**Background**

Regional fire services need water on roofs, facades and stores of burning goods that a ladder can't safely reach. They want a firefighting multirotor drone that carries the end of a charged hose aloft and aims its jet while the crew stays on the ground. A regional fire authority will buy it by tender: 100 aircraft a year under a five-year framework.

**Goals**

- Carry 50 kg of hanging hose and water.
- Throw at least 150 l/min at 16 bar, as a jet or a spray set before take-off.
- Hold position against the steady jet without leaning more than 30 degrees.
- Hover without payload for 20 minutes on one battery, drawing no more than 5.5 kW.
- Weigh no more than 48.5 kg with one battery, so that two people can lift it.
- Show the pilot daylight and thermal pictures from straight ahead to straight down.
- Cost about 30,000 euros with one battery.

**Constraints**

- The hose ends in a Barcelona 45 coupling with a G1 1/2 thread, and works at 16 bar.
- The service's chargers take 68.4 V batteries.
- For transport the aircraft goes into a vehicle locker 900 mm wide, 1,550 mm long and 1,000 mm high. The crew makes it ready by hand, without tools.
- It works outdoors, in spray and smoke, from -20 to 50 °C, protected to IP55.
- A snagged hose must not pull the aircraft down.
- The crew must be able to keep the motors off while they work at the aircraft, and the pilot must be able to stop them from a distance.
- Parts that wear or break must be replaceable by the service's own workshop.

The designer's answer:

**What the hose and the jet ask**

The hose pulls down with 50 kg, or 490 N. The jet pushes back with twice pressure times outlet area. An outlet of 54 mm² at 16 bar gives 2 × 1.6 N/mm² × 54 mm² = 173 N, and lets out at most 183 l/min at 57 m/s. I size the lance and its mounts for 530 N, about three times that, for the kick as the hose is charged.

**Four large rotors**

Hover power falls with the root of the disc area. Four rotors of 1,422 mm sweep 6.35 m². At 48.5 kg the ideal power is 2.6 kW. With a figure of merit of 0.65, and 0.74 for motors, controllers and reserve, that makes 5.5 kW. Rotors of 1 m would need 7.8 kW. Eight rotors in stacked pairs would survive a lost motor, but four more sets of motor, controller and blades add at least 10.5 kg. I drew four. One dead motor then means a crash that can kill, so the crew's handbook must have the ground below, and as far out on every side as the flight will go high, kept clear of people, crew included. The buyer has yet to say whether its crews can work so.

Each rotor gives an estimated 480 N at 2,400 rpm, 1,920 N in all. That takes about 33 N m, against the motor's 34 N m peak. Hover with the full hose takes about 17.5 N m on average, and 18.6 at the rear because the hose hangs 102 mm behind the middle, against 19 N m lasting. The motors drive directly, with no gearbox to keep dry. Two 6004 bearings carry each shaft. A 230 g blade, with its centre of mass at about 0.31 m, pulls 4.5 kN at its pivot, against a proof load of 10 kN.

**Arms that fold past each other**

The open aircraft measures 2.27 m across its motors, so the arms must fold or come off. Loose arms would mean plugging power leads at every fire. Each arm therefore turns 131 degrees on a 12 mm pin and lies along the frame. The front arms fall 12 degrees and the rear arms rise 10, which puts the motors 146 mm below and 122 mm above their joints' planes, so folded arms pass over and under each other.

Full thrust bends the joint with 480 N × 0.702 m = 337 N m. Machined faces 80 mm high meet it, drawn together by a hand lever that hooks over a roller. At 40 mm from the faces' edge, hinge and latch together pull 8.4 kN; hook, ears and pins must still be worked out for that, fatigue included. A spring plunger locks the lever. The arm is a carbon tube, 50 mm outside and 46 inside; where it leaves its sleeve the stress is 287 N m / 3,480 mm³ = 82 MPa.

The leads cross the fold up to 46.5 mm from the pin, which asks for about 46.5 mm × 2.286 rad = 106 mm of slack. Six loose turns in the tube supply it.

**An open frame in aluminium**

A moulded carbon tub would be lighter, but its tools and hand work don't fit the price. I use two 6061 box beams, 25 × 50 × 2.5 mm, joined by pairs of 3 mm 7075 plates that also clamp the hinge blocks. One hinge block fits all four corners. This choice costs some mass, but the check shows that carbon alone wouldn't save enough.

On each side one 28 mm tube, bent to a W, forms both feet and an arch between them. Separate legs with a skid would need more joints. Crossbars tie the two sides together and carry the lance.

**A lance that the aircraft aims**

A turret would need drives and more turning joints at 16 bar. A fixed lance on the centre line needs neither, and its recoil doesn't turn the aircraft sideways. The pilot aims by moving the aircraft. The price and mass aims both favour this.

A ring between a lip and a cone meters the water, so jet and spray pass the same flow. A sleeve screwed three turns by hand changes one into the other. The lance tube has 2.5 mm walls; 16 bar stresses it to only 11 MPa, and a 900 N pull on the hose, 84 mm behind the rear weld, adds 76 N m / 2,600 mm³ = 29 MPa there. Welded 6063 still bears about 65 MPa, so softening at its welded ends does no harm.

The hose hangs from a swivel elbow, so it stays plumb as the aircraft pitches, up to 23 degrees nose down, and runs out aft on the ground. A breakaway coupling parts at 900 N. That lies above the hose's 490 N and below the spare thrust of 1,920 - 544 = 1,376 N. As it parts, two sprung flaps shut its hose half, or the charged end would lash about. Open, they lie in its wall and need about 20 mm there. A 46 mm coupling has only 15 mm before its thread, so this one is 70 mm long and has 27.

**Current, water and heat**

One 68.4 V, 30 Ah pack lies on a tray between the rotors. Short copper bars lead from its socket to a main switch on the rear plate, and a pair of 16 mm² leads runs to each arm. Full-load hover draws about 64 A an arm.

Sealing the whole frame would mean sealing every joint and fold. Only the open circuit boards, the main switch and the bare power terminals sit in dry rooms, with foam gaskets and membrane vents. Beams and motor pods may get wet, and drain. The nylon tail housing has 0.2 mm of room between its plates, because it grows more than they do.

A button on the tail keeps the motors off while the crew is near, and a coded radio command opens the same line.

**Keeping the picture steady**

The camera hangs under the nose on three small motors and soft dampers. It pitches 110 degrees down and 60 up. In level hover the largest constant load is on the roll axis, where the 39 g pitch motor hangs 33 mm to one side; with its bracket that asks about 0.02 N m of the 0.06 available.

**Making a hundred a year**

Beams are sawn, plates and trays laser cut, legs bent, and hinge parts milled from 7075. Forging dies don't pay for 400 hinge blocks a year. Small housings are printed in nylon powder, with no tools. Nose and canopy are moulded: printing is paid for by the room a part takes, and the nose fills 6.6 litres against about 3.5 for the largest printed housing. Over 500 aircraft a simple mould suits them better. The pod shells, 400 of each a year, are moulded too. These shells need draft, and their cross holes are drilled afterwards so that the moulds open straight.

**Building and mending it**

The rear plate gets its switch, socket and bars first. Beams and hinge blocks follow, then the tail housing, harness, tail plate, deck and tray. The landing gear comes as one unit with the lance, then nose and canopy, and last the finished arms and the battery. An arm comes off with its own harness once its hinge pin and root jaws are out and its root plug is pulled. The hose elbow is the exception: thread lock holds it against a sideways pull, and it comes off only with heat.

**Check against the brief**

- Payload 50 kg: to be tested. The estimated thrust is ample, 1,920 N against 1,034 N of weight, but the rear motors run at about 98% of their lasting torque, and may get too hot at 50 °C. If they do, with packs flown one after another, stronger and heavier motors must replace them.
- Flow: probably missed, jet or spray. At 16 bar at the aircraft it is about 183 l/min without losses, but past a sharp lip the water narrows to 0.75 or 0.8 of the ring, which leaves 137 to 146 against 150. A longer stem must widen the ring.
- Lean: met. The steady jet asks about 19 degrees with no hose weight and 10 with 50 kg. The rotors tilt forward, so the lance dips about 4 degrees less; the pilot must still work from above the target.
- Mass: missed. I estimate 55.5 kg against 48.5. That is a lift for three. Beams, plates, deck, tray, legs and crossbars weigh only about 6 kg in all, so carbon there can't save 7 kg; hinge parts and motor mounts must get lighter too.
- Hover: missed for the same reason. Power grows to 6.7 kW, and 2,052 Wh lasts at most 18 minutes. With the full hose it lasts only about 7, so crews need spare packs.
- Camera: met straight ahead, missed from about 26 degrees down to straight down. It pitches far enough, but first the nozzle and then the 40 mm lance, 150 mm below the lens, cross the middle of the picture, with the front crossbar just behind. The gimbal must move sideways and forward until all three leave those pictures.
- Price: not costed; quotes for all parts must be added up before release. The aluminium frame, fixed lance, printed housings and bought motor kits serve it.
- Hose connection and battery voltage: met, with a 16 bar Barcelona 45 coupling on G1 1/2 and a 68.4 V pack.
- Locker: estimated at 810 × 1,372 × 894 mm folded; to be measured on the first aircraft. Folding needs no tools.
- IP55 and -20 to 50 °C: to be tested.
- Snagged hose: met for a downward pull, released at 900 N. A sideways pull, the coupling's valve, and the legs' estimated 100 MPa, are to be tested.
- Motor stop: met, by button and by radio.
- Workshop repair: met with hand tools for arms, blades, legs and covers. The elbow needs heat, and bonded units, such as a stator on its base or a crossbar in its end fittings, are replaced whole.

The model that follows has no stronger motors, longer stem, new camera place, carbon frame or lighter hinge parts and motor mounts yet; all six points below hold up its release.

1. Test the rear motors with the full hose at 50 °C.
2. Test that the coupling's valve shuts on a charged hose at 16 bar.
3. Work out the camera's place from its field of view, and check that it clears legs and propellers there.
4. Work out what a carbon frame and lighter hinge parts and motor mounts save, and ask the buyer whether its crews can keep the ground clear, and whether this mass and hover time will do, or that saving is worth its price.
5. Lengthen the nozzle's stem, and measure the flow at 16 bar.
6. Work out the arm joints' hooks, ears and pins for 8.4 kN, fatigue included, and add up quotes for all parts.

design.py (build123d, millimetres) builds the pieces and their assembly, and ends with product, the parts list, where each made piece names the folder of its shop programs. Its other words: bodies: what moves as one, the first standing still; joins: how the copies of a body hold; joints: a tree, each at 0 in the pose drawn; stops: copies that meet at the end of a range; cables: drawn only; order: each copy with the way it comes from, and how far; show: about six seconds of the product at work; yearly: how many are made in a year; spec: the ratings, loads, sizes and flows of such a product; drives: what moves each axis; tools: tool points with their payload; balances: it walks, flies, swims or balances. Part 1 of 6:

FILE: design.py
"""Hose-fed firefighting quadcopter: an open ladder frame on two W-shaped legs, four Z-folding arms, a fixed lance and a gimbal camera."""

from functools import cache
from math import acos, asin, atan2, copysign, cos, degrees, hypot, radians, sin, sqrt, tan

from build123d import *


# Frame. Its y runs along the side beams, its z along the fold pins.
FRAME_Z, FRAME_TILT = 608, 5.5  # the tail is lower than the nose
BEAM_X, BEAM_W, BEAM_H, BEAM_WALL, BEAM_R = 152.5, 25, 50, 2.5, 2
BEAM_L = 932
BEAM_IN, BEAM_OUT, BEAM_TOP = BEAM_X - BEAM_W / 2, BEAM_X + BEAM_W / 2, BEAM_H / 2
OUTER_WINDOW, INNER_WINDOW = (28, 20, 9.5), (36, 34, 16)  # cable ways to the hinge blocks and from the tail, well rounded because yawing twists the beam: length, height, corner
BEAM_BOLT_PITCH, BEAM_KEY_HOLE = (52, 30), 11  # four screws round the outer window hold each hinge block to its beam
BEAM_PIN, BEAM_PIN_DEEP = (6, 14), 10  # two spring pins between the screws set the block's pitch, and take the arm's 215 N m in shear
BEAM_PORT_Y, BEAM_PORT_D = -262, 14  # cable way up to the avionics deck; it is small and round because yawing twists the beam
PLUG_L, PLUG_CAP = 50, 2
DRAIN_D, BEAM_DRAIN_Y = 4, 411  # water that comes in at the hinge blocks leaves each beam at its low end
PLATE_T = 3
INNER_Y, OUTER_Y = 336, 402  # the faces between which the bulkheads hold the hinge blocks
BLOCK_Y = (INNER_Y + OUTER_Y) / 2
PLATE_BOLT_X, PLATE_BOLT_Z = 172, 29
FRONT_PLATE = [(0, -40), (180, -40, 5), (180, 40, 5), (0, 40)]  # right half
FRONT_WINDOWS, FRONT_WINDOW = (-72, 0, 72), (52, 36, 10)
REAR_PLATE = [(0, -150), (41, -150, 10), (84, -94, 12), (145, -84, 20), (180, -62, 10), (180, 40, 5), (120, 40, 6), (104, -8, 10), (85, -8, 20), (53, -26, 20), (0, -26)]
SPACER_D = 10
FRONT_SPACERS = [(s * 120, z) for s in (1, -1) for z in (-27, 27)]
REAR_SPACERS = [(s * x, z) for s in (1, -1) for x, z in ((62, -36), (122, -72), (58, -104))]
SHEET_T = 2
DECK_Y, DECK_RIVETS = (-327, -188), (-312, -216)
TRAY_Y, TRAY_LIP, TRAY_RIVETS = 170, 22, (-145, 0, 145)
BATTERY = (210, 330, 120)
STRAP_Y, STRAP_W, STRAP_T = 85, 30, 1.5

# Arm fold. The joint's x runs out along the arm; the pin is at -y and the latch at +y.
JOINT_X, JOINT_Y, SWEEP = 236, 400, 35
FRONT_CONE, REAR_CONE = 12, 10  # the front arms fall from their joints' plane, the rear arms rise
FRONT_PITCH = 3.5  # the front cross member leans back, so that the front motors fold in under the rear hinges
FOLD = 131
HINGE_H, PIN_Y, PIN_D = 80, 42, 12
KNUCKLE_R, KNUCKLE_H, BUSH_D = 12, 54, 14
EAR_R, EAR_GAP, FLAT_Y = 11, 56.2, 29.5
PIVOT, PIVOT_D, LUG_R = (-25, 45), 8, 8.5
LEVER_H, LEVER_BOSS, LEVER_OPEN, HANDLE_H, HANDLE_X = 40, 8.2, 45, 24, 30
LEVER_FLOOR, LEVER_SLOT_END = 36.2, -46  # the floor of the lever's slot stops its tail
CATCH_ANGLE, CATCH_PLAY, CATCH_BACK = 45, 0.15, 5.2  # the lever's index plunger lies under the roller, its body set back from their point of touch
CATCH_PIN, CATCH_STROKE, CATCH_THREAD, CATCH_L, CATCH_KNOB = 4, 6, (8, 1, 16), 35, 16  # GN 817-4-6
ROLLER_D = 17
BUFFER_D, BUFFER_H, BUFFER_POCKET, BUFFER_AT = 14, 6, (16, 5.2), (15, 29)  # shutting the lever squeezes two buffers with 1.4 kN, which takes the play out of all three pins
FRICTION_RING_L = 16  # it slips at 7 N m, and an unlatched arm's weight turns it with 5.4 N m at most
LOCK_PIN, LOCK_PIN_Z, LOCK_PIN_ANGLE = (3, 20), -6, 65  # spring pins keep hinge pin and roller pin from turning in the ears
POCKET_X, POCKET_Y, POCKET_R = -10, 21, 7
BLOCK_POCKET = [(x, y, POCKET_R) for x, y in ((POCKET_X, -POCKET_Y), (POCKET_X, POCKET_Y), (-51, POCKET_Y), (-74, -12), (-62, -POCKET_Y))]
BLOCK_HOLE, BLOCK_HOLE_D = (-26, -32), 14  # lightens the knuckle's side
CABLE_BORE, CONDUIT_D, CONDUIT_IN = 34, 24, (21, 140)  # the leads cross the fold in a conduit that reaches so far into block and arm
MOUTH_SEAT, MOUTH_BORES = (38, 6), (28, 31)  # a bush lines each mouth; both let the root plug pass, and the arm's lets the conduit slide
ROOT_X, ROOT_PLUG_L = -36, 14  # the arm's harness plugs into the frame's in the hinge block's pocket
JAW_H, JAW_WALL, JAW_GAP, JAW_HOOK, JAW_SCREW = 14.5, 3, 0.2, (20, 5, 2), (-30, 17)  # two jaws hold that plug in its socket, and the conduit's end
JAW_RIBS, JAW_RIB, JAW_WAY = (-13.5, -18), (22, 1.2), 20  # ribs that lie in the conduit's grooves: bore and width; the way out for the leads
SLACK_TURNS, SLACK_R, SLACK_PITCH = 6, 16, 68  # the leads lie in loose turns in the tube, which give over 200 mm where the fold takes 106
DOWEL, DOWEL_R, DOWEL_SLOT, SLEEVE_DOWEL_Z, MOUNT_DOWEL_X = (4, 10), (23, 21), 4.05, 32, -86  # a dowel in sleeve and mount enters a slot in each end of the tube, and sets the pod's cant
ARM_L, TUBE_D, TUBE_WALL = 702, 50, 2  # joint to motor
SLEEVE_D, SLEEVE_FLOOR, SLEEVE_L, SLEEVE_CONE_D, SLEEVE_CONE_L, SLEEVE_RIVET = 58, 22, 105, 72, 70, 88
CLIP_AT, CLIP_W, CLIP_T, CLIP_FINGER, CLIP_FOOT = (345, 490), 20, 8, 20, 6  # along the front and the rear arm
CLIP_RIVET, BUMPER_H = 14, 3  # the tube passes between two bumpers with about 150 N
BLADE_STRAP_W, BLADE_STRAP_Y = 25, (205, 245)  # for transport each strap binds two folded blades to their arm; in flight it is wound round a side beam

# Pod. Its x runs out along the arm and its origin lies on the tube's axis under the motor.
TUBE_END, CLAMP_X, WALL_X = -76, -134, -68
MOUNT_W, MOUNT_END, MOUNT_TOP, MOUNT_T, MOUNT_RIB, MOUNT_RIB_Z, MOUNT_PORT_D, RETAINER_ROOM = 82, 46, 24, 10, 5, 2, 30, 40
CLAMP_EAR, CLAMP_EAR_X, CLAMP_SLIT, CLAMP_SCREWS, CLAMP_SCREW_Z, CLAMP_RIVET = (26, 46), -96, 6, (-124, -104), 37, -100
MOTOR_LEAN, CANT = 2, 2  # all motors lean against their arm's slope, and all pods are turned forward on their tubes
MOTOR_BOLTS = [(x, y) for x in (-25, 25) for y in (-25, 25)]
BASE_DOWEL, BASE_DOWEL_HOLE = 19, (4.2, 6)  # a dowel on one diagonal lets the motor's sloping foot sit one way only
ESC_X, ESC_W, ESC_H, ESC_FINS = (-46, 54), 68, 26, 10
ARM_PLUG, ARM_POLES = (26, 16, 20), (-6.5, 6.5)  # width, height, length; at the controller's inner end
LEAD_D, SIGNAL_D, LEAD_GRIP, LEAD_CLAMP, LEAD_CLAMP_PLAY = 8, 4, 0.8, (40, 26, 1.8), 0.3  # a split clamp in the mount's port grips the leads, and its flange backs the arm plug
MOTOR_PLUG, MOTOR_POLES, POLE_D, POLE_L, SOCKET_DEEP = (36, 16, 13), (-11, 0, 11), 7, 8, 10  # an angled plug at its outer end
ESC_BOLTS = [(x, y) for x in (-39, 39) for y in (-26, 26)]
POD_R, POD_BAND, POD_FOOT_R, POD_BOTTOM, POD_RIM_R, POD_RIM_Z = 84, (-22, 24), 66, -39, 72, 40.5
COLLAR_X, COLLAR_W, COLLAR_Z, COLLAR_BAND = (-142, -92), 74, (-38, 58), (-16, 24)
COLLAR_DRAIN_X = (-133, -101)  # the collar's floor drains at either end, as the front pods fall outward and the rear pods rise
POD_SIDE_SCREW, POD_SCREWS, POD_JOINT = (-61, 18), [(x, y) for y in (67, -67) for x in (30, -30)], 16
SKIN, DRAFT = 2.5, 1  # wall and least draft of all covers

# Motor and propeller, in heights along the shaft from the tube's axis
STATOR_D, STATOR_BORE, STACK_Z, SLOTS, POLES = 138, 92, (46, 71), 36, 42
BELL_D, RING_BORE, RING_Z, CAP_Z, CAP_BORE = 148, 144, (44, 78), (84.5, 88), 138
VENTS, VENT_W, VENT_R, VENT_Z, CAP_WINDOWS = 16, 14, 67, 82.5, 8
RING_PINS, RING_PIN, RING_PIN_Z = 4, (2.5, 5), 75  # spring pins take the torque from the magnet ring into the cap's spigot
BASE_FOOT_D, BASE_FLANGE_D, BASE_FLANGE_Z, BASE_TOP, BASE_LIP_D, BASE_POCKET, BASE_SPOKE = 86, 98, 41, 75, 36, (25, 40.5), 14
BASE_DRAIN = (6, 3)  # rain that falls through the bell leaves each of the base's windows by a notch in its foot: width, height
SHAFT_D, BEARING_D, BEARING_W, BEARING_Z = 20, 42, 12, (30, 61)  # two 6004-2RS
SHOULDER_D, FLANGE_D, FLANGE_Z, PILOT_D, RETAINER_T, RETAINER_GAP = 26, 50, 78.5, 16, 4, 0.5  # the retainer clamps both inner rings and their spacer
HUB_TOP, HUB_FLOOR, HUB_D, HUB_W, HUB_BOLT_R = 112, 94, 60, 38, 18
BLADE_PIVOT, ROOT_D, ROOT_T, WASHER_T, BLADE_SLEEVE_D, HUB_PLATE_T = 40, 38, 12, 1.5, 12, 4
BLADE_Z = HUB_TOP + WASHER_T + ROOT_T / 2
DISC, DISC_FITTED, DISC_SEAT_T = (25, 12.2, 0.7), 1.2, 1  # DIN 2093 C, 1.6 high when free: 480 N hold each root without play and give it about 0.9 N m of friction
HUB_PLATE_Z = BLADE_Z + ROOT_T / 2 + WASHER_T + DISC_SEAT_T + DISC_FITTED
PROP_R, BLADE_FOLD = 711, (-131, 142.5)
HUB_PARKED, BLADES_PARKED = 110, {-1: (-116, 67), 1: (-110, 70)}  # for transport: the hub's angle to the arm, and the front and rear blades' to the hub; the front ones clear the rear pods
# radius, chord, thickness, twist, height of the chord's pivot; a 20 inch pitch, which gives 230 N at 1670 rpm and 480 N at 2400 rpm
BLADE = [(46, 33, 6.4, 0, 0), (62, 35, 6.4, 1, 0), (82, 45, 6.4, 8, 1), (108, 70, 6.4, 17, 3), (145, 94, 6.4, 21, 6), (200, 104, 6.3, 20, 7), (310, 100, 5.8, 15, 7),
         (430, 86, 5, 11, 7), (545, 68, 4.2, 8, 5), (630, 52, 3.4, 7, 1), (685, 36, 2.7, 7, -6), (PROP_R, 18, 2, 7, -12)]
NECK_SLIM = 0.35  # exponent of the section's thickness: 1 is the aerofoil, and toward the root it fills out to a rounded bar
ROTOR_ANGLES = [34, -17, 17, -40]  # front right, rear right, rear left, front left
ROTOR_RPM, ROTOR_HANDS = 2400, [-1, 1, -1, 1]  # 1 turns anticlockwise from above

# Landing gear. A leg's plane holds its side beam; u runs aft and v up from the sockets' pads.
LEG_D, LEG_WALL, LEG_BEND, SPLAY = 28, 2, 65, 10.5
LEG_Y, KNEE_V, KNEE = 440, -130, 24  # the rear upright rakes aft below its knee
FRONT_RISE, REAR_RISE = 72, 30  # slopes from the feet up to the arch
SADDLE, SADDLE_PAD, SADDLE_BOLT, SOCKET_D, SOCKET_L, SOCKET_BOLT = (36.8, 46, 56), 8, 11, 36, 50, 30
BAR_D, BAR_WALL, BAR_Z, MID_BAR_U = 25, 2, 269, 25
TEE, TEE_BOSS_D, TEE_END, TEE_FLOOR, TEE_RIVET, TEE_SCREW, TEE_GAP, TEE_CAP_H = (40, 52, 22), 33, 72, 20, 54, 20.5, 0.5, 19
BOSS_COLLAR = (38, 8)  # round the mouth of each crossbar's socket
REAR_LEAN = degrees(asin(sin(radians(SPLAY)) * cos(radians(KNEE))))  # between the rear upright and its crossbar's square
CROSS, CROSS_END, CROSS_FLOOR, CROSS_RIVET, CROSS_SCREW = (40, 64, 26), 58, 24, 43, 26

# Lance and nozzle. The nozzle's z points forward from the seat of its gasket.
LANCE_D, LANCE_WALL, LANCE_FRONT = 40, 2.5, -675
LANCE_BACK = 33  # it ends close behind the middle crossbar
SWIVEL_D, SWIVEL_WALL, SWIVEL_NECK, SWIVEL_BORE, SWIVEL_SEAT, SWIVEL_GAP = 72, 5, 40, 32, 44, 0.05  # the hose hangs plumb from a swivel, and runs out aft on the ground
SWIVEL_SEAL, SWIVEL_GROOVE = (65, 2), (2.7, 0.8)  # O-ring between its halves
UNION_D, BREAKAWAY_L, BREAKAWAY_N = 58, 70, 900  # a hose that snags is let go, at two thirds of the spare thrust; the length gives room for the valve in the hose half
PIPE_D, PIPE_PITCH, PIPE_L = 47.8, 2.309, 16  # G1 1/2
NIPPLE_L, NIPPLE_SOCKET, NIPPLE_D = 38, 15, 50
GASKET_T, GASKET_FREE = 2, 2.5  # squeezed by a fifth
NOZZLE_BODY_D, BARREL_D, BARREL_PITCH, NOZZLE_L, NOZZLE_WEB, MOUTH_D = 58, 48, 3, 84, (22, 32), 31
NOZZLE_D, SHAPER_Z, SHAPER_THREAD, NOZZLE_SEAL_Z, KEY_HOLE = 85, (20, 114), (24, 50), 74, 6
JET_HOLES, JET_HOLE_D, JET_HOLE_R, STEM_D, STEM_SLOT = 6, 7, 8.5, 10, 1.5
BAFFLE_D, BAFFLE_Z, BAFFLE_CONE, BAFFLE_T = 28, 104, 9, 3
LIP_D, LIP_BORE, LIP_Z = 30, 25, 101.5  # the 54 mm2 between this lip and the baffle's cone meter jet and spray alike: 185 l/min and 175 N of recoil at 16 bar
SHAPER_TRAVEL, STOP_SCREW_Z, STOP_GROOVE_D = 9, 53, 37.5  # from spray to jet
SHAPER_FLARE = (80, 94)

# Nose, canopy and tail, in the frame's coordinates
NOSE_PLAN = [(0, -538), (84, -536, 100), (151, -502, 40), (178.6, -454, 40), (178.6, -417.4), (0, -417.4)]  # keeps clear of the front propellers
BROW_PLAN, BROW_Z = [(0, -560), (66, -560, 10), (151, -506, 10), (179, -456, 10), (179, -417), (0, -417)], 66  # the nose flares out to the canopy's edge
NOSE_SIDE, NOSE_BACK = BROW_PLAN[-2]
NOSE_Z, NOSE_ROUND, SNOUT_W, SNOUT_Y, SNOUT_TOP, SNOUT_FLANK = (-62, 44), 24, 120, -546, 31, (80, -537.5)
NOSE_SCREW_Y, NOSE_SCREW_X, NOSE_BRACKET, SIDE_SCREW_Z = -431, (-5, 5), (20, 52), (38, 56, 71.5)  # two screws hold the nose and the third the canopy
STAY_Z, STAY = -22, (6, 3.2, 0, 4)  # a low screw and spacer stay each side of the nose on the leg socket
DECK_TOP, CANOPY_TABS, TAB_T = BEAM_TOP + SHEET_T, [(x, -197) for x in (-120, 0, 120)], 3
BROW = [(66, -560.4, BROW_Z), (151.4, -506.2, BROW_Z), (179.4, -456, BROW_Z), (179.4, -417, BROW_Z), (66, -560, 69), (179.1, -445, 80), (179.1, -417.4, 82), (150, -418, 93), (66, -418.5, 112)]
HUMP = [(62, -535, 72), (70, -300, 164), (70, -208, 168), (164, -206, 68), (164, -440, 66), (BEAM_OUT, -205, DECK_TOP), (BEAM_OUT, -441, DECK_TOP), (63, -536, DECK_TOP)]
CANOPY_SEAM = [(-620, BROW_Z), (NOSE_BACK, BROW_Z), (NOSE_BACK + 5, NOSE_Z[1]), (DECK_Y[0], NOSE_Z[1]), (DECK_Y[0] + 5, DECK_TOP), (-150, DECK_TOP)]  # over nose, bulkheads and deck
ANTENNA_AT, ANTENNA = (152, -442, 95), (38, 30, 33)  # foot, top, height
RADAR, RADAR_Z, RADAR_SCREWS, RADAR_LID_SCREWS = (95, 16, 65), -97, (30, -86), (81, 51)
POWER_COVER = [(0, -148), (40, -148, 16), (83, -92, 20), (136, -83, 16), (136, -10, 16), (85, -10, 20), (53, -28, 20), (0, -28)]
POWER_COVER_DEEP, POWER_COVER_SCREWS = 32, [(s * x, z) for s in (1, -1) for x, z in ((118, -30), (72, -80))]
POWER_COVER_RIBS, RIB_W, RIB_H = [s * x for s in (1, -1) for x in (40, 56, 92, 122)], 6, 1.5

# Sealing. The dry rooms are the avionics case, and the power cover with the middle of the tail; canopy and nose only shed water
FOAM, FOAM_GROOVE, FOAM_LAND = 3, (3.5, 2), (6.5, 4)  # a square foam strip, squeezed by a third in its groove; width and depth of the rim that holds it
VENT_HOLE, VENT_PATCH = 5, (12, 0.4)  # each dry room breathes through a membrane
BEDDING, TAIL_GAP = 0.8, 0.1  # elastic sealant under the case's wall, and room at the tail's gaskets: nylon grows more than the plates
CASE, CASE_Y, CASE_H, CASE_TOP = (112, 88, 10), -270, 29, (130, 106, 4)  # inside, and the flange: length, width, corner
CASE_SCREWS, CASE_COLUMN_D = [(x, y) for x in (-60.5, 60.5) for y in (-48.5, 48.5)], 8
CASE_WINDOWS, CASE_FRAME, LEAD_Z = {"side": (52, 14, 3), "front": (76, 14, 3)}, (3, 9), 44  # the leads leave the case at one height, through windows that pass their plugs; the frame's width and depth
GLAND_T, GLAND_OVER, GLAND_LIP = 6, 0.9, 0.8  # each window is shut by a split rubber gland, oversize all round, between two lips
HATCH, HATCH_Z, HATCH_WINDOW, HATCH_SCREWS = (98, 104, 9), -87, (70, 88, 8), [(x, y) for x in (-44, 44) for y in (-40, 0, 40)]  # over the terminals
PARTITION_X, PARTITION_WINDOW, WING_DRAIN = (92, 100), ((341, 387), (-62, -13)), (104, 396)  # a wall parts the terminals from each beam's open window
INLET_SEAL_L, INLET_GAP = 6, 2.2

# Electrics
POWER_BOARD, POWER_BOARD_Z, POWER_BOARD_HOLES = (100, 72), -71, [(x, y) for x in (-45.5, 45.5) for y in (-31.5, 31.5)]
FLIGHT_BOARD, FLIGHT_BOARD_Y, FLIGHT_BOARD_HOLES = (90, 70), -268, [(x, y) for x in (-40, 40) for y in (-30, 30)]
BOARD_T, BOARD_CORNER, BOARD_HOLE, STANDOFF_H, FLIGHT_STANDOFF_H, PACK_VOLTS = 1.6, 3, 3.2, 8, 12, 68.4
IMU, IMU_PAD, IMU_PADS = (45, 45, 20), (10, 12), [(x, y) for x in (-16, 16) for y in (-16, 16)]  # 120 g on four gel pads of 0.25 N/mm: 14 Hz, under the rotors' 21 to 40
DAMPER_D, DAMPER_H, DAMPER_WALL = 14, 12, 1  # the gimbal's 350 g on four hollow balls of 0.6 N/mm: 13 Hz
# Each plug: the direction of its board's edge in degrees, and its place along that edge
POWER_PLUGS = {"stop": (0, 20), "tap": (0, 2), "payload": (0, -18), "link": (180, 11)}
FLIGHT_PLUGS = {"front right": (0, -9.5), "rear right": (0, 19.5), "rear left": (180, 19.5), "front left": (180, -9.5), "link": (180, 5), "payload": (0, 5),
                "radio": (0, -20.4), "receiver": (180, -20.4), "forward radar": (270, -20), "gimbal": (270, 0), "height radar": (270, 18), "inertial unit": (270, 29.5)}
LINK_PEG_D, LINK_PEG_IN, LINK_PEG_PITCH = 3, 5.25, 4.7  # the link's Micro-Fit socket stands on two pegs, so far from the board's edge
SWITCH, SWITCH_Z, SWITCH_SCREWS = (68, 22, 64), -74, [(x, z) for x in (-27, 27) for z in (-50, -98)]
TERMINAL_Y, SWITCH_IN, SWITCH_OUT_X, SWITCH_OUT_Z = 364, (18, -98), 24, (-76, -52)  # all terminals lie in one plane; the outputs are minus and plus
BUS_T, BUS_W, WAVE_T, LUG = 3, 16, 0.5, (12, 2, 7.5, 24)  # a lug's width, thickness, barrel and reach
INLET_Z, INLET, INLET_POLES, INLET_SCREW = -122, (44, 20), 22, 29
INLET_SHROUD, INLET_PIN, INLET_KEY = (2, 22), (10, 16), (6, 2)  # the aircraft's dead pins stand deep in a shroud, and the pack's live contacts deeper in their holes
INLET_LATCH, INLET_BARB, INLET_FACE_SEAL = (10, 2, 1.5), (0.8, 4, 8), (1.5, 1.2)  # an arm's width, thickness and gap; a barb's height, length and set-back; the seal free and fitted
STOP_AT, STOP_D = (80, -31), 16
LOOM_HOLES, LOOM_HOLE_D, DECK_PORT, DECK_PORT_D = [(-72, -56), (72, -56)], 20, (84, -314), 12
BOX, BOX_X, BOX_Y, BOX_SCREW = (44, 76, 20), 108, -262, 28  # radio and positioning receiver
RECEIVER_Y, TAPE = -390, (40, 70, 1)  # the receiver holds the compass, and is stuck under the canopy's ridge, far from the arms' leads
WHIP_AT, WHIP, WHIP_STUD = (36, -29), (13, 22, 10, 110), 8  # the radio's two antennas hang below the frame's metal: foot and rod, across and long
ALTIMETER, ALTIMETER_SCREW = (60, 46, 18), 26  # under the radio, where its beam passes between lance and leg

# Gimbal, about the camera's centre. It is screwed to its dampers
CAMERA_AT, CAMERA_D, CAMERA_Y = (0, -490, -190), 43, (-26, 20)
GIMBAL_POSTS = [(x, y) for x in (-22, 22) for y in (-18, 18)]
GIMBAL_MOTOR_D, GIMBAL_MOTOR_H, GIMBAL_BORE, GIMBAL_SCREW = 28, 14, 6, 8
GIMBAL_TOP = NOSE_Z[0] - CAMERA_AT[2] - SHEET_T - DAMPER_H - SHEET_T
GIMBAL_RANGES, GIMBAL_SPEED = [(-150, 150), (-45, 45), (-60, 110)], 180  # yaw, roll, and pitch downward; degrees a second
YAW_BOX, YAW_LEG_Y, PITCH_X = (47, 53, 83), (56, 68), -40  # width, bottom, top
CAMERA_CAP_T, DRIVER_HOLE, GIMBAL_SEAL = 2, 5.6, (26, 22, 4.4, 4.9)

PITCH = {2.5: 0.45, 3: 0.5, 4: 0.7, 5: 0.8, 6: 1, 8: 1.25}
CLEAR = {2.5: 2.9, 3: 3.4, 4: 4.5, 5: 5.5, 6: 6.6, 8: 8.6}
RIVET_HOLE, PILOT_HOLE, CLINCH_HOLE, M6_SINK = 4.1, 2.3, 4.2, 13.44
BLOCK_THREAD, BEAM_THREAD, BASE_THREAD, SHAFT_SCREW_THREAD, CLAMP_THREAD, SIDE_THREAD = 16, 12, 13, 16, 12, 10  # depths

UP, DOWN = (Align.CENTER, Align.CENTER, Align.MIN), (Align.CENTER, Align.CENTER, Align.MAX)
X, Y, Z = Vector(1, 0, 0), Vector(0, 1, 0), Vector(0, 0, 1)


def at(point, way):
    """A place whose z points along way."""
    return Plane(origin=point, z_dir=way).location


def spot(place, x=0, y=0, z=0):
    return (place * Pos(x, y, z)).position


def axis_of(place, way=Z):
    return spot(place, *way) - place.position


def polar(radius, angle, centre=(0, 0)):
    return centre[0] + radius * cos(radians(angle)), centre[1] + radius * sin(radians(angle))


def both_sides(half):
    """A whole outline from its right half, which starts and ends on the centre line."""
    return [*half[1:-1], *((-p[0], *p[1:]) for p in half[-2:0:-1])]


def outline(points):
    """A face through corners (x, y) or (x, y, radius)."""
    face = Face(Wire.make_polygon([p[:2] for p in points]))
    for x, y, *radius in points:
        if radius:
            face = face.fillet_2d(radius[0], [face.vertices().sort_by_distance((x, y, 0))[0]])
    return face if face.normal_at().Z > 0 else -face


def turn(profile, mode=Mode.ADD):
    """Revolves corners (diameter, z) about z."""
    revolve(Plane.XZ * outline([(d / 2, *rest) for d, *rest in profile]), Axis.Z, mode=mode)


def block(xs, ys, zs, mode=Mode.ADD):
    with Locations((sum(xs) / 2, sum(ys) / 2, sum(zs) / 2)):
        Box(abs(xs[1] - xs[0]), abs(ys[1] - ys[0]), abs(zs[1] - zs[0]), mode=mode)


def boss(places, d, height):
    with Locations(*places):
        Cylinder(d / 2, height, align=UP)


def drill(places, d, depth):
    with Locations(*places):
        Cylinder(d / 2, depth, align=DOWN, mode=Mode.SUBTRACT)


def tap(places, d, depth):
    """Blind threads, with the core drilled three pitches deeper."""
    drill(places, d, depth)
    drill(places, d - PITCH[d], depth + 3 * PITCH[d])


def lead_in(places, d, size=0.5):
    with Locations(*places):
        Cone(d / 2, d / 2 + size, size, align=DOWN, mode=Mode.SUBTRACT)


def drafted(places, d, height, mode=Mode.ADD):
    """Bosses or cores of diameter d at their tip, which widen against z."""
    with Locations(*places):
        Cone(d / 2 + height * tan(radians(DRAFT)), d / 2, height, align=DOWN, mode=mode)


def tube(d, bore, z0, z1):
    with BuildPart() as piece:
        turn([(bore, z0), (d, z0), (d, z1), (bore, z1)])
    return piece.part


def rounded(size, grow=0):
    """A rectangle (length, width, corner) about the origin."""
    x, y = size[0] / 2 + grow, size[1] / 2 + grow
    return outline([(a * x, b * y, size[2] + grow) for a, b in ((1, 1), (-1, 1), (-1, -1), (1, -1))])


def band(face, middle, width):
    """A strip whose middle runs so far outside a face's outline."""
    with BuildSketch() as strip:
        add(face)
        offset(amount=middle + width / 2)
        add(offset(strip.sketch, -width, mode=Mode.PRIVATE), mode=Mode.SUBTRACT)
    return strip.sketch


# Places of the frame, the arms and the rotors: front right, rear right, rear left, front left
FRAME = Pos(0, 0, FRAME_Z) * Rot(-FRAME_TILT, 0, 0)
SIDES, ENDS = (1, 1, -1, -1), (-1, 1, 1, -1)
CORNER_TURNS = [Rot(180, 0, 0), Rot(0, 0, 0), Rot(0, 180, 0), Rot(0, 0, 180)]
JOINT = Pos(JOINT_X, JOINT_Y, 0) * Rot(0, 0, SWEEP)
PITCHED = Pos(0, -BLOCK_Y) * Rot(-FRONT_PITCH, 0, 0) * Pos(0, BLOCK_Y)
CORNER_PLACES = [(PITCHED if e < 0 else Rot()) * t for t, e in zip(CORNER_TURNS, ENDS)]
JOINTS = [FRAME * c * JOINT for c in CORNER_PLACES]
UPRIGHT = [s * e for s, e in zip(SIDES, ENDS)]  # 1 where a joint's z points up
ARMS = [Rot(0 if s > 0 else 180, 0, 0) * Rot(0, 90 - (FRONT_CONE if e < 0 else REAR_CONE), 0) for s, e in zip(SIDES, ENDS)]  # z along the tube
SLEEVES = [j * a for j, a in zip(JOINTS, ARMS)]
PODS = [Plane(spot(s, z=ARM_L), x_dir=axis_of(s), z_dir=Z - axis_of(s) * axis_of(s).Z).location * Rot(side * CANT, 0, 0) for s, side in zip(SLEEVES, SIDES)]
LEAN = Pos(0, 0, MOUNT_TOP) * Rot(0, -MOTOR_LEAN, 0) * Pos(0, 0, -MOUNT_TOP)
MOTORS = [p * Rot(0, 0, 0 if e < 0 else 180) * LEAN for p, e in zip(PODS, ENDS)]
ROTORS = [m * Rot(0, 0, a - degrees(atan2(axis_of(m, X).Y, axis_of(m, X).X))) for m, a in zip(MOTORS, ROTOR_ANGLES)]
BLADE_ROOTS = [Rot(0, 0, a) * Pos(BLADE_PIVOT, 0, BLADE_Z) for a in (0, 180)]
FOLDED = Pos(0, -PIN_Y) * Rot(0, 0, -FOLD) * Pos(0, PIN_Y)


# ---------------------------------------------------------------- frame

BEAM_SCREWS = [(BLOCK_Y + a * BEAM_BOLT_PITCH[0] / 2, b * BEAM_BOLT_PITCH[1] / 2) for a in (-1, 1) for b in (-1, 1)]
BEAM_PINS = [(BLOCK_Y + a * BEAM_BOLT_PITCH[0] / 2, 0) for a in (-1, 1)]


def clip_rivets(high):
    """As (y, z), on the side of the foot that a push on the folded arm would lift."""
    return [(CLIP_Y[high] + y, -ENDS[high] * CLIP_RIVET) for y in (-CLIP_RIVET, CLIP_RIVET)]


def beam_holes(side):
    """Place, diameter and depth of each drilled hole of a side beam, about its own axis."""
    out, top, wall = side * BEAM_W / 2, BEAM_TOP, BEAM_WALL + 1
    bolts, pins = ([tuple(spot(corner, 0, y, z))[1:] for corner in CORNER_PLACES[:2] for y, z in places] for places in (BEAM_SCREWS, BEAM_PINS))
    return [
        *((at((out, y, z), side * X), BEAM_PIN[0], wall) for y, z in pins),
        *((at((out, y, z), side * X), CLEAR[6], wall) for y, z in bolts),
        *((at((-out, y, z), -side * X), BEAM_KEY_HOLE, wall) for y, z in bolts),  # lets screw and key through
        *((at((out, e * LEG_Y, z), side * X), CLEAR[6], BEAM_W + 1) for e in (1, -1) for z in (-SADDLE_BOLT, SADDLE_BOLT)),
        *((at((out, y, z), side * X), RIVET_HOLE, wall) for high in (0, 1) for y, z in clip_rivets(high)),
        *((at((0, y, top), Z), RIVET_HOLE, wall) for y in (*DECK_RIVETS, *TRAY_RIVETS)),
        *((at((x, NOSE_SCREW_Y, top), Z), CLEAR[3], wall) for x in NOSE_SCREW_X),
        (at((0, BEAM_PORT_Y, top), Z), BEAM_PORT_D, wall),
        (at((0, BEAM_DRAIN_Y, -top), -Z), DRAIN_D, wall),
    ]


def make_side_beam(side):
    with BuildPart() as beam:
        with BuildSketch(Plane.XZ):
            RectangleRounded(BEAM_W, BEAM_H, BEAM_R)
            Rectangle(BEAM_W - 2 * BEAM_WALL, BEAM_H - 2 * BEAM_WALL, mode=Mode.SUBTRACT)
        extrude(amount=BEAM_L / 2, both=True)
        with BuildSketch(Plane.YZ):
            with Locations((-BLOCK_Y, 0), (BLOCK_Y, 0)):
                RectangleRounded(*OUTER_WINDOW)
        extrude(amount=side * BEAM_W, mode=Mode.SUBTRACT)
        with BuildSketch(Plane.YZ):
            with Locations((BLOCK_Y, 0)):
                RectangleRounded(*INNER_WINDOW)
        extrude(amount=-side * BEAM_W, mode=Mode.SUBTRACT)
        for place, d, depth in beam_holes(side):
            drill([place], d, depth)
    return beam.part


PLUG_W, PLUG_H, PLUG_END, PLUG_EDGE, PLUG_HOLE, PLUG_PILOT = BEAM_W - 2 * BEAM_WALL - 0.2, BEAM_H - 2 * BEAM_WALL - 0.4, BEAM_L / 2 - LEG_Y, 1, 7, 13
PLUG_BOLTS = [at((PLUG_W / 2, 0, z), X) for z in (-SADDLE_BOLT, SADDLE_BOLT)]
PLUG_SCREWS = [at((x, -NOSE_SCREW_Y - LEG_Y, s * PLUG_H / 2), s * Z) for x in NOSE_SCREW_X for s in (1, -1)]


def make_beam_plug():
    """Closes a beam's end and keeps the leg bolts from crushing it."""
    with BuildPart() as plug:
        block((-PLUG_W / 2, PLUG_W / 2), (PLUG_END - PLUG_L, PLUG_END), (-PLUG_H / 2, PLUG_H / 2))
        chamfer(plug.edges().filter_by(Axis.Y) + plug.faces().sort_by(Axis.Y)[0].edges(), PLUG_EDGE)
        with BuildSketch(Plane.XZ.offset(-PLUG_END)):
            RectangleRounded(BEAM_W, BEAM_H, BEAM_R)
        extrude(amount=-PLUG_CAP)
        drill(PLUG_BOLTS, PLUG_HOLE, PLUG_W)
        drill(PLUG_SCREWS, PILOT_HOLE, PLUG_PILOT)
    return plug.part


def bulkhead(half, spacers, pitch=0):
    """What all bulkheads share: the outline, the openings for the beams and the screw holes."""
    with BuildSketch() as flat:
        add(outline(both_sides(half)))
        slope = tan(radians(pitch))
        with Locations((0, slope * (SPACER_L + PLATE_T) / 2)), GridLocations(2 * BEAM_X, 0, 2, 1):
            RectangleRounded(BEAM_W + 0.6, BEAM_H + 0.6 + 2 * slope * PLATE_T, BEAM_R, mode=Mode.SUBTRACT)
        with GridLocations(2 * PLATE_BOLT_X, 2 * PLATE_BOLT_Z, 2, 2):
            Circle(CLEAR[8] / 2, mode=Mode.SUBTRACT)
        with Locations(*spacers):
            Circle(CLEAR[4] / 2, mode=Mode.SUBTRACT)
    return flat.sketch


WHIP_HOLES = [(s * WHIP_AT[0], WHIP_AT[1]) for s in (1, -1)]


def make_front_bulkhead():
    """The outer one of the two stands upside down."""
    with BuildPart() as plate:
        with BuildSketch():
            add(bulkhead(FRONT_PLATE, FRONT_SPACERS, FRONT_PITCH))
            with Locations(*((x, 0) for x in FRONT_WINDOWS)):
                RectangleRounded(*FRONT_WINDOW, mode=Mode.SUBTRACT)
            with Locations(*WHIP_HOLES):
                Circle(WHIP_STUD / 2 + 0.1, mode=Mode.SUBTRACT)
        extrude(amount=PLATE_T)
    return plate.part


INNER_TAPS = [*POWER_COVER_SCREWS, *((x, y + POWER_BOARD_Z) for x, y in POWER_BOARD_HOLES), (-INLET_SCREW, INLET_Z), (INLET_SCREW, INLET_Z)]


def make_rear_bulkhead():
    with BuildPart() as plate:
        with BuildSketch():
            add(bulkhead(REAR_PLATE, REAR_SPACERS))
            with Locations((0, INLET_Z)):
                RectangleRounded(INLET[0] + 1, INLET[1] + 1, 4, mode=Mode.SUBTRACT)
            with Locations(*LOOM_HOLES):
                Circle(LOOM_HOLE_D / 2, mode=Mode.SUBTRACT)
            with Locations(*INNER_TAPS):
                Circle(3 / 2, mode=Mode.SUBTRACT)
            with Locations(*SWITCH_SCREWS):
                Circle(CLEAR[4] / 2, mode=Mode.SUBTRACT)
        extrude(amount=PLATE_T)
    return plate.part


HATCH_TAPS = [(x, y + HATCH_Z) for x, y in HATCH_SCREWS]


def make_tail_plate():
    with BuildPart() as plate:
        with BuildSketch():
            add(bulkhead(REAR_PLATE, REAR_SPACERS))
            with Locations(STOP_AT):
                Circle(STOP_D / 2 + 0.1, mode=Mode.SUBTRACT)
            with Locations((0, HATCH_Z)):
                RectangleRounded(*HATCH_WINDOW, mode=Mode.SUBTRACT)
            with Locations(*HATCH_TAPS):
                Circle(3 / 2, mode=Mode.SUBTRACT)
        extrude(amount=PLATE_T)
    return plate.part


SPACER_L, SPACER_THREAD = OUTER_Y - INNER_Y, 10


def make_spacer():
    with BuildPart() as spacer:
        Cylinder(SPACER_D / 2, SPACER_L, align=UP)
        chamfer(spacer.edges().filter_by(GeomType.CIRCLE), 0.5)
        tap([at((0, 0, SPACER_L), Z), at((0, 0, 0), -Z)], 4, SPACER_THREAD)
    return spacer.part


DECK_NUTS = [*((x, y + FLIGHT_BOARD_Y) for x, y in FLIGHT_BOARD_HOLES), *((x, y + CASE_Y) for x, y in CASE_SCREWS), *CANOPY_TABS]
BOX_SCREWS = [(BOX_X, BOX_Y + y) for y in (-BOX_SCREW, BOX_SCREW)]
ALTIMETER_SCREWS = [(BOX_X + x, BOX_Y) for x in (-ALTIMETER_SCREW, ALTIMETER_SCREW)]


def make_avionics_deck():
    with BuildPart() as deck:
        with BuildSketch():
            with Locations((0, sum(DECK_Y) / 2)):
                RectangleRounded(2 * BEAM_OUT, DECK_Y[1] - DECK_Y[0], 5)
            with Locations(*((s * BEAM_X, BEAM_PORT_Y) for s in (1, -1))):
                Circle(BEAM_PORT_D / 2, mode=Mode.SUBTRACT)
            with Locations(DECK_PORT):
                Circle(DECK_PORT_D / 2, mode=Mode.SUBTRACT)
            for d, places in ((RIVET_HOLE, [(s * BEAM_X, y) for s in (1, -1) for y in DECK_RIVETS]), (CLINCH_HOLE, DECK_NUTS), (CLEAR[3], BOX_SCREWS + ALTIMETER_SCREWS)):
                with Locations(*places):
                    Circle(d / 2, mode=Mode.SUBTRACT)
        extrude(amount=SHEET_T)
    return deck.part


def angle_section(t, x, high, lean=0):
    """Section of a bend of one thickness' radius, whose flange stands at x to x + t on a web that ends at x - 2 t."""
    slope = tan(radians(lean))
    with BuildSketch() as section:
        add(outline([(x - 2 * t, 0), (x + t, 0, 2 * t), (x + t + slope * high, high), (x + slope * high, high), (x + slope * t, t, t), (x - 2 * t, t)]))
    return section.sketch


def tray_flat(half_length):
    with BuildSketch() as flat:
        Rectangle(2 * BEAM_OUT, 2 * half_length)
        with GridLocations(BATTERY[0] + STRAP_T, 2 * STRAP_Y, 2, 2):
            RectangleRounded(5, STRAP_W + 4, 2, mode=Mode.SUBTRACT)
        with GridLocations(30, 104, 6, 3):
            SlotOverall(78, 18, rotation=90, mode=Mode.SUBTRACT)
        with Locations(*((s * BEAM_X, y) for s in (1, -1) for y in TRAY_RIVETS)):
            Circle(RIVET_HOLE / 2, mode=Mode.SUBTRACT)
    return flat.sketch


def make_battery_tray():
    with BuildPart() as tray:
        extrude(tray_flat(TRAY_Y - 2 * SHEET_T), SHEET_T)
        lip = extrude(Plane.YZ * angle_section(SHEET_T, TRAY_Y, TRAY_LIP), BEAM_OUT, both=True, mode=Mode.PRIVATE)
        with PolarLocations(0, 2):
            add(lip)
    return tray.part


# ---------------------------------------------------------------- arm fold

def on_frame(x, y, *rest):
    """A point of the frame's rear right corner in its joint's coordinates."""
    p = spot(JOINT.inverse(), x, y)
    return (p.X, p.Y, *rest)


BLOCK_BOLTS = [JOINT.inverse() * at((PLATE_BOLT_X, y, z), way) for y, way in ((INNER_Y, -Y), (OUTER_Y, Y)) for z in (-PLATE_BOLT_Z, PLATE_BOLT_Z)]
BEAM_BOLTS, BLOCK_PINS = ([JOINT.inverse() * at((BEAM_OUT, y, z), -X) for y, z in places] for places in (BEAM_SCREWS, BEAM_PINS))
BLOCK_PORT, BLOCK_PORT_DEEP = JOINT.inverse() * at((BEAM_OUT, BLOCK_Y, 0), -X), 26
CHEEK_X, CHEEK_Y = -14, 28.5  # the block gives way to the sleeve's ears here
MOUTH, BUFFER_SEATS = at((0, 0, 0), X), [at((0, BUFFER_AT[0], s * BUFFER_AT[1]), X) for s in (1, -1)]


def make_hinge_block():
    seat_end = FRONT_PLATE[1][0]
    lug_back = polar(LUG_R, 180 - SWEEP, PIVOT)
    with BuildPart() as hinge:
        with BuildSketch():
            add(outline([(0, -PIN_Y), (0, CHEEK_Y), (CHEEK_X, CHEEK_Y, 6.5), (CHEEK_X, 42), polar(LUG_R, 30, PIVOT), lug_back, on_frame(seat_end, OUTER_Y + 6.5), on_frame(seat_end, OUTER_Y),
                         on_frame(BEAM_OUT, OUTER_Y), on_frame(BEAM_OUT, INNER_Y), on_frame(seat_end + 2, INNER_Y), polar(KNUCKLE_R, 247, (0, -PIN_Y))]))
            with Locations(PIVOT):
                Circle(LUG_R)
            with Locations((0, -PIN_Y)):
                Circle(KNUCKLE_R)
            with Locations(on_frame(seat_end, OUTER_Y + 6.5)):
                Circle(6.5, mode=Mode.SUBTRACT)  # relief at the bulkhead's seat
            with Locations((0, KNUCKLE_R + 6.5 - PIN_Y)):
                Circle(6.5, mode=Mode.SUBTRACT)  # and at the knuckle
            add(outline(BLOCK_POCKET), mode=Mode.SUBTRACT)
        extrude(amount=HINGE_H / 2, both=True)
        room = outline([(20, -CHEEK_Y), (CHEEK_X, -CHEEK_Y, 8.5), (CHEEK_X, -70), (20, -70)])
        for s in (1, -1):
            extrude(Pos(0, 0, s * KNUCKLE_H / 2) * room, s * HINGE_H, mode=Mode.SUBTRACT)
            lead_in([at((0, -PIN_Y, s * KNUCKLE_H / 2), s * Z)], BUSH_D, 0.4)
            lead_in([at((*PIVOT, s * HINGE_H / 2), s * Z)], PIVOT_D, 0.4)
        block((LEVER_SLOT_END, 0), (LEVER_FLOOR, 70), (-LEVER_H / 2 - 0.2, LEVER_H / 2 + 0.2), Mode.SUBTRACT)
        drill([Pos(0, -PIN_Y, HINGE_H / 2)], BUSH_D, HINGE_H)
        drill([Pos(*PIVOT, HINGE_H / 2)], PIVOT_D, HINGE_H)
        drill([MOUTH], CABLE_BORE, 16)
        drill([MOUTH], *MOUTH_SEAT)
        drill(BUFFER_SEATS, *BUFFER_POCKET)
        drill([BLOCK_PORT], CABLE_BORE, BLOCK_PORT_DEEP)
        tap(BLOCK_BOLTS, 8, BLOCK_THREAD)
        tap(BEAM_BOLTS, 6, BEAM_THREAD)
        drill(BLOCK_PINS, BEAM_PIN[0], BEAM_PIN_DEEP + 1)
        drill([Pos(*BLOCK_HOLE, HINGE_H / 2)], BLOCK_HOLE_D, HINGE_H)
    return hinge.part


JAW_CLEAR, JAW_PILOT = Pos(*JAW_SCREW, JAW_H), at((JAW_SCREW[0], -JAW_SCREW[1], JAW_GAP), -Z)


def make_root_jaw():
    """Two of these face each other in the hinge block's pocket, each hooked over its face of the block; each takes the other's screw."""
    front, back, half = POCKET_X - JAW_GAP, ROOT_X - SOCKET_DEEP - JAW_WALL, POCKET_Y - JAW_GAP
    wide, reach, thick = JAW_HOOK
    with BuildPart() as jaw:
        with BuildSketch(Plane.XY.offset(JAW_GAP)):
            add(outline([(front, -half, POCKET_R), (front, half, POCKET_R), (back, half, 3), (back, -half, 3)]))
        extrude(amount=JAW_H - JAW_GAP)
        with BuildSketch(Plane.XZ):
            add(outline([(front, JAW_H), (front, HINGE_H / 2), (front + reach, HINGE_H / 2), (front + reach, HINGE_H / 2 + thick), (front - JAW_WALL, HINGE_H / 2 + thick, 2),
                         (front - 2 * JAW_WALL, JAW_H)]))
        extrude(amount=wide / 2, both=True)
        with BuildSketch(Plane.YZ.offset(ROOT_X - SOCKET_DEEP)):
            RectangleRounded(*ARM_PLUG[:2], 6)
        extrude(amount=SOCKET_DEEP + ROOT_PLUG_L, mode=Mode.SUBTRACT)
        with BuildSketch(Plane.YZ.offset(back)):
            RectangleRounded(JAW_WAY, ARM_PLUG[1], 3)
        extrude(amount=JAW_WALL + SOCKET_DEEP + ROOT_PLUG_L + 1, mode=Mode.SUBTRACT)
        with BuildPart(mode=Mode.SUBTRACT):
            boss([at((-CONDUIT_IN[0], 0, 0), X)], CONDUIT_D, CONDUIT_IN[0])
            for x in JAW_RIBS:
                add(at((x, 0, 0), X) * tube(CONDUIT_D + 1, JAW_RIB[0], -JAW_RIB[1] / 2, JAW_RIB[1] / 2), mode=Mode.SUBTRACT)
        drill([JAW_CLEAR], CLEAR[3], JAW_H)
        drill([JAW_PILOT], PILOT_HOLE, JAW_H)
    return jaw.part


SLEEVE_RIVETS = [at((s * SLEEVE_D / 2, 0, SLEEVE_RIVET), s * X) for s in (1, -1)]
TUBE_SEAT_D = TUBE_D + 0.2  # glue line
SLEEVE_DOWEL, MOUNT_DOWEL = at((DOWEL_R[0], 0, SLEEVE_DOWEL_Z), X), at((MOUNT_DOWEL_X, DOWEL_R[1], 0), Y)  # their inner ends


def sleeve_locks(cone):
    """The mouths of the spring pins' holes, in the ears that lie on top: the front sleeves stand upside down."""
    z = (HINGE_H / 2 + LOCK_PIN_Z) * (-1 if cone == FRONT_CONE else 1)
    return [Rot(0, cone - 90, 0) * Pos(0, s * PIN_Y, z) * Rot(0, 0, s * LOCK_PIN_ANGLE) * at((EAR_R, 0, 0), X) for s in (1, -1)]

def make_arm_sleeve(cone):
    """Built along its tube; the ears lie in the joint's plane."""
    joint, neck = Rot(0, cone - 90, 0), SLEEVE_CONE_D / 2 + 2
    with BuildPart() as sleeve:
        with BuildSketch(Plane(joint)):
            add(outline([(0, -PIN_Y), polar(EAR_R, -65, (0, -PIN_Y)), (32, -neck), (32, neck), polar(EAR_R, 65, (0, PIN_Y)), (0, PIN_Y)]))
            with GridLocations(0, 2 * PIN_Y, 1, 2):
                Circle(EAR_R)
        extrude(amount=HINGE_H / 2, both=True)
        split(bisect_by=Plane.XY.offset(SLEEVE_FLOOR), keep=Keep.BOTTOM)
        turn([(0, SLEEVE_FLOOR - 1), (SLEEVE_CONE_D, SLEEVE_FLOOR - 1), (SLEEVE_CONE_D, SLEEVE_FLOOR + 3), (SLEEVE_D, SLEEVE_CONE_L), (SLEEVE_D, SLEEVE_L), (0, SLEEVE_L)])
        with Locations(*(joint * Pos(40, s * (FLAT_Y + 20), 0) for s in (1, -1))):
            Box(140, 40, EAR_GAP, mode=Mode.SUBTRACT)
        drill([Pos(0, 0, SLEEVE_L)], TUBE_SEAT_D, SLEEVE_L - SLEEVE_FLOOR)
        lead_in([Pos(0, 0, SLEEVE_L)], TUBE_SEAT_D, 0.8)
        drill([Pos(0, 0, SLEEVE_FLOOR)], CABLE_BORE, 2 * SLEEVE_FLOOR)
        drill([joint * at((0, 0, 0), -X)], *MOUTH_SEAT)
        drill(sleeve_locks(cone), LOCK_PIN[0], 2 * EAR_R)
        drill([joint * Pos(0, s * PIN_Y, HINGE_H / 2) for s in (1, -1)], PIN_D, HINGE_H)
        drill(SLEEVE_RIVETS, RIVET_HOLE, 6)
        drill([SLEEVE_DOWEL * Pos(0, 0, 14)], DOWEL[0], 14)
    return sleeve.part


def pin_sizes(d):
    """Head diameter, and the diameter and width of the groove for a DIN 471 circlip."""
    return {PIN_D: (17, 11.5, 1.1), PIVOT_D: (12, 7.6, 0.9)}[d]


PIN_HEAD, PIN_GRIP, PIN_L, PIN_PLAY = 3, HINGE_H + 0.2, HINGE_H + 4.5, 0.04
PIN_CROSS = at((PIN_D / 2, 0, LOCK_PIN_Z), X)


def make_pin(d):
    head, groove, width = pin_sizes(d)
    shank = d - PIN_PLAY
    with BuildPart() as pin:
        turn([(0, PIN_HEAD), (head - 2, PIN_HEAD), (head, PIN_HEAD - 1), (head, 0), (shank, 0), (shank, -PIN_GRIP), (groove, -PIN_GRIP), (groove, -PIN_GRIP - width),
              (shank, -PIN_GRIP - width), (shank, 1 - PIN_L), (shank - 2, -PIN_L), (0, -PIN_L)])
        if d == PIN_D:
            drill([PIN_CROSS], LOCK_PIN[0], d)
    return pin.part


ROLLER_L = EAR_GAP - 0.4


def make_latch_roller():
    with BuildPart() as roller:
        Cylinder(ROLLER_D / 2, ROLLER_L)
        Hole(PIN_D / 2)
        chamfer(roller.edges().filter_by(GeomType.CIRCLE), 0.4)
    return roller.part


LATCH_PULL = degrees(atan2(PIN_Y - PIVOT[1], -PIVOT[0]))
CATCH_SEAT = polar(CATCH_BACK + CATCH_THREAD[2], CATCH_ANGLE, polar((ROLLER_D + CATCH_PIN) / 2 + CATCH_PLAY, CATCH_ANGLE - 90, (0, PIN_Y)))
CATCH, CATCH_TAPPED = at((*CATCH_SEAT, 0), (*polar(1, CATCH_ANGLE), 0)), CATCH_THREAD[2] + 1.5


def make_latch_lever():
    """The hook's flank stands square to the line from pivot to roller, so the shut lever is at dead centre; its index plunger keeps it there."""
    roller, pull = (0, PIN_Y), LATCH_PULL
    flank = polar(ROLLER_D / 2, pull, roller)
    tail_r = 11.5
    tail_at = 270 - degrees(acos((PIVOT[1] - LEVER_FLOOR) / tail_r)) - LEVER_OPEN
    spread = degrees(acos(LEVER_BOSS / tail_r))
    with BuildPart() as lever:
        with BuildSketch():
            add(outline([polar(LEVER_BOSS, tail_at + spread, PIVOT), PIVOT, polar(LEVER_BOSS, -60, PIVOT), (-10, 44, 6.5), roller, flank, polar(9, pull - 90, flank), (9, FLAT_Y + 1), (18, FLAT_Y + 1, 4),
                         (30, 36, 20), (70, 33, 40), (108, 36, 2), (108, 41, 2), (70, 39, 40), (*polar(9.5, CATCH_ANGLE - 90, CATCH_SEAT), 6.5), (*polar(14, CATCH_ANGLE + 90, CATCH_SEAT), 12),
                         polar(LEVER_BOSS, 105, PIVOT), polar(LEVER_BOSS, tail_at - spread, PIVOT), polar(tail_r, tail_at, PIVOT)]))
            with Locations(PIVOT):
                Circle(LEVER_BOSS)
                Circle(PIVOT_D / 2, mode=Mode.SUBTRACT)
            with Locations(roller):
                Circle(ROLLER_D / 2, mode=Mode.SUBTRACT)
            add(outline([roller, polar(ROLLER_D / 2, 160, roller), (-13, 36), (0, 30)]), mode=Mode.SUBTRACT)
        extrude(amount=LEVER_H / 2, both=True)
        for s in (1, -1):
            block((HANDLE_X, 120), (20, 70), (s * HANDLE_H / 2, s * LEVER_H), Mode.SUBTRACT)
        d, pitch, length = CATCH_THREAD
        drill([CATCH], d, CATCH_TAPPED)
        drill([CATCH], d - pitch, CATCH_TAPPED + 1.5 * pitch)
        drill([CATCH], CATCH_PIN + 0.1, length + 2 * CATCH_STROKE)  # the hook's nose backs the pin
    return lever.part


TUBE_L = ARM_L + TUBE_END - SLEEVE_FLOOR
MOUNT_RIVET = at((CLAMP_RIVET, 0, -SLEEVE_D / 2), -Z)


def make_arm_tube(corner):
    """Bought cut to length, with its slots and rivet holes routed in one holding."""
    pod = SLEEVES[corner].inverse() * PODS[corner]
    with BuildPart() as arm:
        add(tube(TUBE_D, TUBE_D - 2 * TUBE_WALL, SLEEVE_FLOOR, SLEEVE_FLOOR + TUBE_L))
        drill(SLEEVE_RIVETS[:1], RIVET_HOLE, SLEEVE_D)
        drill([pod * MOUNT_RIVET], RIVET_HOLE, 8)
        for dowel, way in ((SLEEVE_DOWEL, -Z), (pod * MOUNT_DOWEL, Z)):
            with BuildSketch(Plane(dowel.position + 10 * way, x_dir=way, z_dir=axis_of(dowel)).offset(-2)):
                SlotCenterToCenter(21, DOWEL_SLOT)
            extrude(amount=DOWEL[1], mode=Mode.SUBTRACT)
    return arm.part


def clip_plane(corner):
    """On the folded arm's tube, in the frame: z along the tube, x outward."""
    folded = CORNER_PLACES[corner] * JOINT * FOLDED * ARMS[corner]
    return Plane(spot(folded, z=CLIP_AT[corner]), x_dir=Z.cross(axis_of(folded)) * ENDS[corner], z_dir=axis_of(folded))


CLIPS = [clip_plane(0), clip_plane(1)]  # low for the front right arm, high for the rear right arm
CLIP_Y = [round(clip.origin.Y) for clip in CLIPS]
CLIP_MOUTH = TUBE_D + 1.6
CLIP_STUDS = [[clip * at((10, s * CLIP_MOUTH / 2, 0), -s * Y) for s in (1, -1)] for clip in CLIPS]


def make_arm_clip(high, side):
    outer, plane, y, up = CLIP_MOUTH / 2 + CLIP_T, CLIPS[high], CLIP_Y[high], ENDS[high]
    with BuildPart() as clip:
        with BuildSketch(plane):
            Circle(outer)
            Rectangle(CLIP_FINGER, 2 * outer, align=(Align.MIN, Align.CENTER))
            add(outline([(CLIP_FINGER, -outer), (CLIP_FINGER, outer), (outer + 1, outer), (outer + 1, -outer)]), mode=Mode.SUBTRACT)
        extrude(amount=CLIP_W / 2, both=True)
        with BuildSketch(Plane.XZ.offset(-y)):
            x, z = plane.origin.X - 20, abs(plane.origin.Z) - 18
            add(outline([(BEAM_OUT + 1, -18 * up), (x + 12, (z - 4) * up), (x - 2, (z + 12) * up), (BEAM_OUT + 1, 20 * up)]))
        extrude(amount=6, both=True)
        with BuildSketch(Plane.YZ.offset(BEAM_OUT)):
            with Locations((y, 0)):
                RectangleRounded(2 * CLIP_RIVET + 18, 2 * CLIP_RIVET + 18, 8)
        extrude(amount=CLIP_FOOT)
        with BuildSketch(plane):
            with Locations((CLIP_MOUTH / 2 - TUBE_D / 2 - 0.02, 0)):
                Circle(CLIP_MOUTH / 2)
                add(outline([(0, -CLIP_MOUTH / 2), (CLIP_FINGER - 4, -CLIP_MOUTH / 2), (CLIP_FINGER + 1, -CLIP_MOUTH / 2 - 3), (CLIP_FINGER + 1, CLIP_MOUTH / 2 + 3), (CLIP_FINGER - 4, CLIP_MOUTH / 2), (0, CLIP_MOUTH / 2)]))
        extrude(amount=CLIP_W, both=True, mode=Mode.SUBTRACT)
        drill([at((BEAM_OUT + CLIP_FOOT, *p), X) for p in clip_rivets(high)], RIVET_HOLE, CLIP_FOOT)
        drill(CLIP_STUDS[high], 4, CLIP_T + 1)
        if side < 0:
            mirror(about=Plane.YZ, mode=Mode.REPLACE)
    return clip.part


# ---------------------------------------------------------------- pod

MOUNT_UNDER = MOUNT_TOP - MOUNT_T
PINCH_SCREWS = [at((x, CLAMP_EAR[0] / 2, CLAMP_SCREW_Z), Y) for x in CLAMP_SCREWS]
SIDE_SCREWS = [at((POD_SIDE_SCREW[0], s * MOUNT_W / 2, POD_SIDE_SCREW[1]), s * Y) for s in (1, -1)]
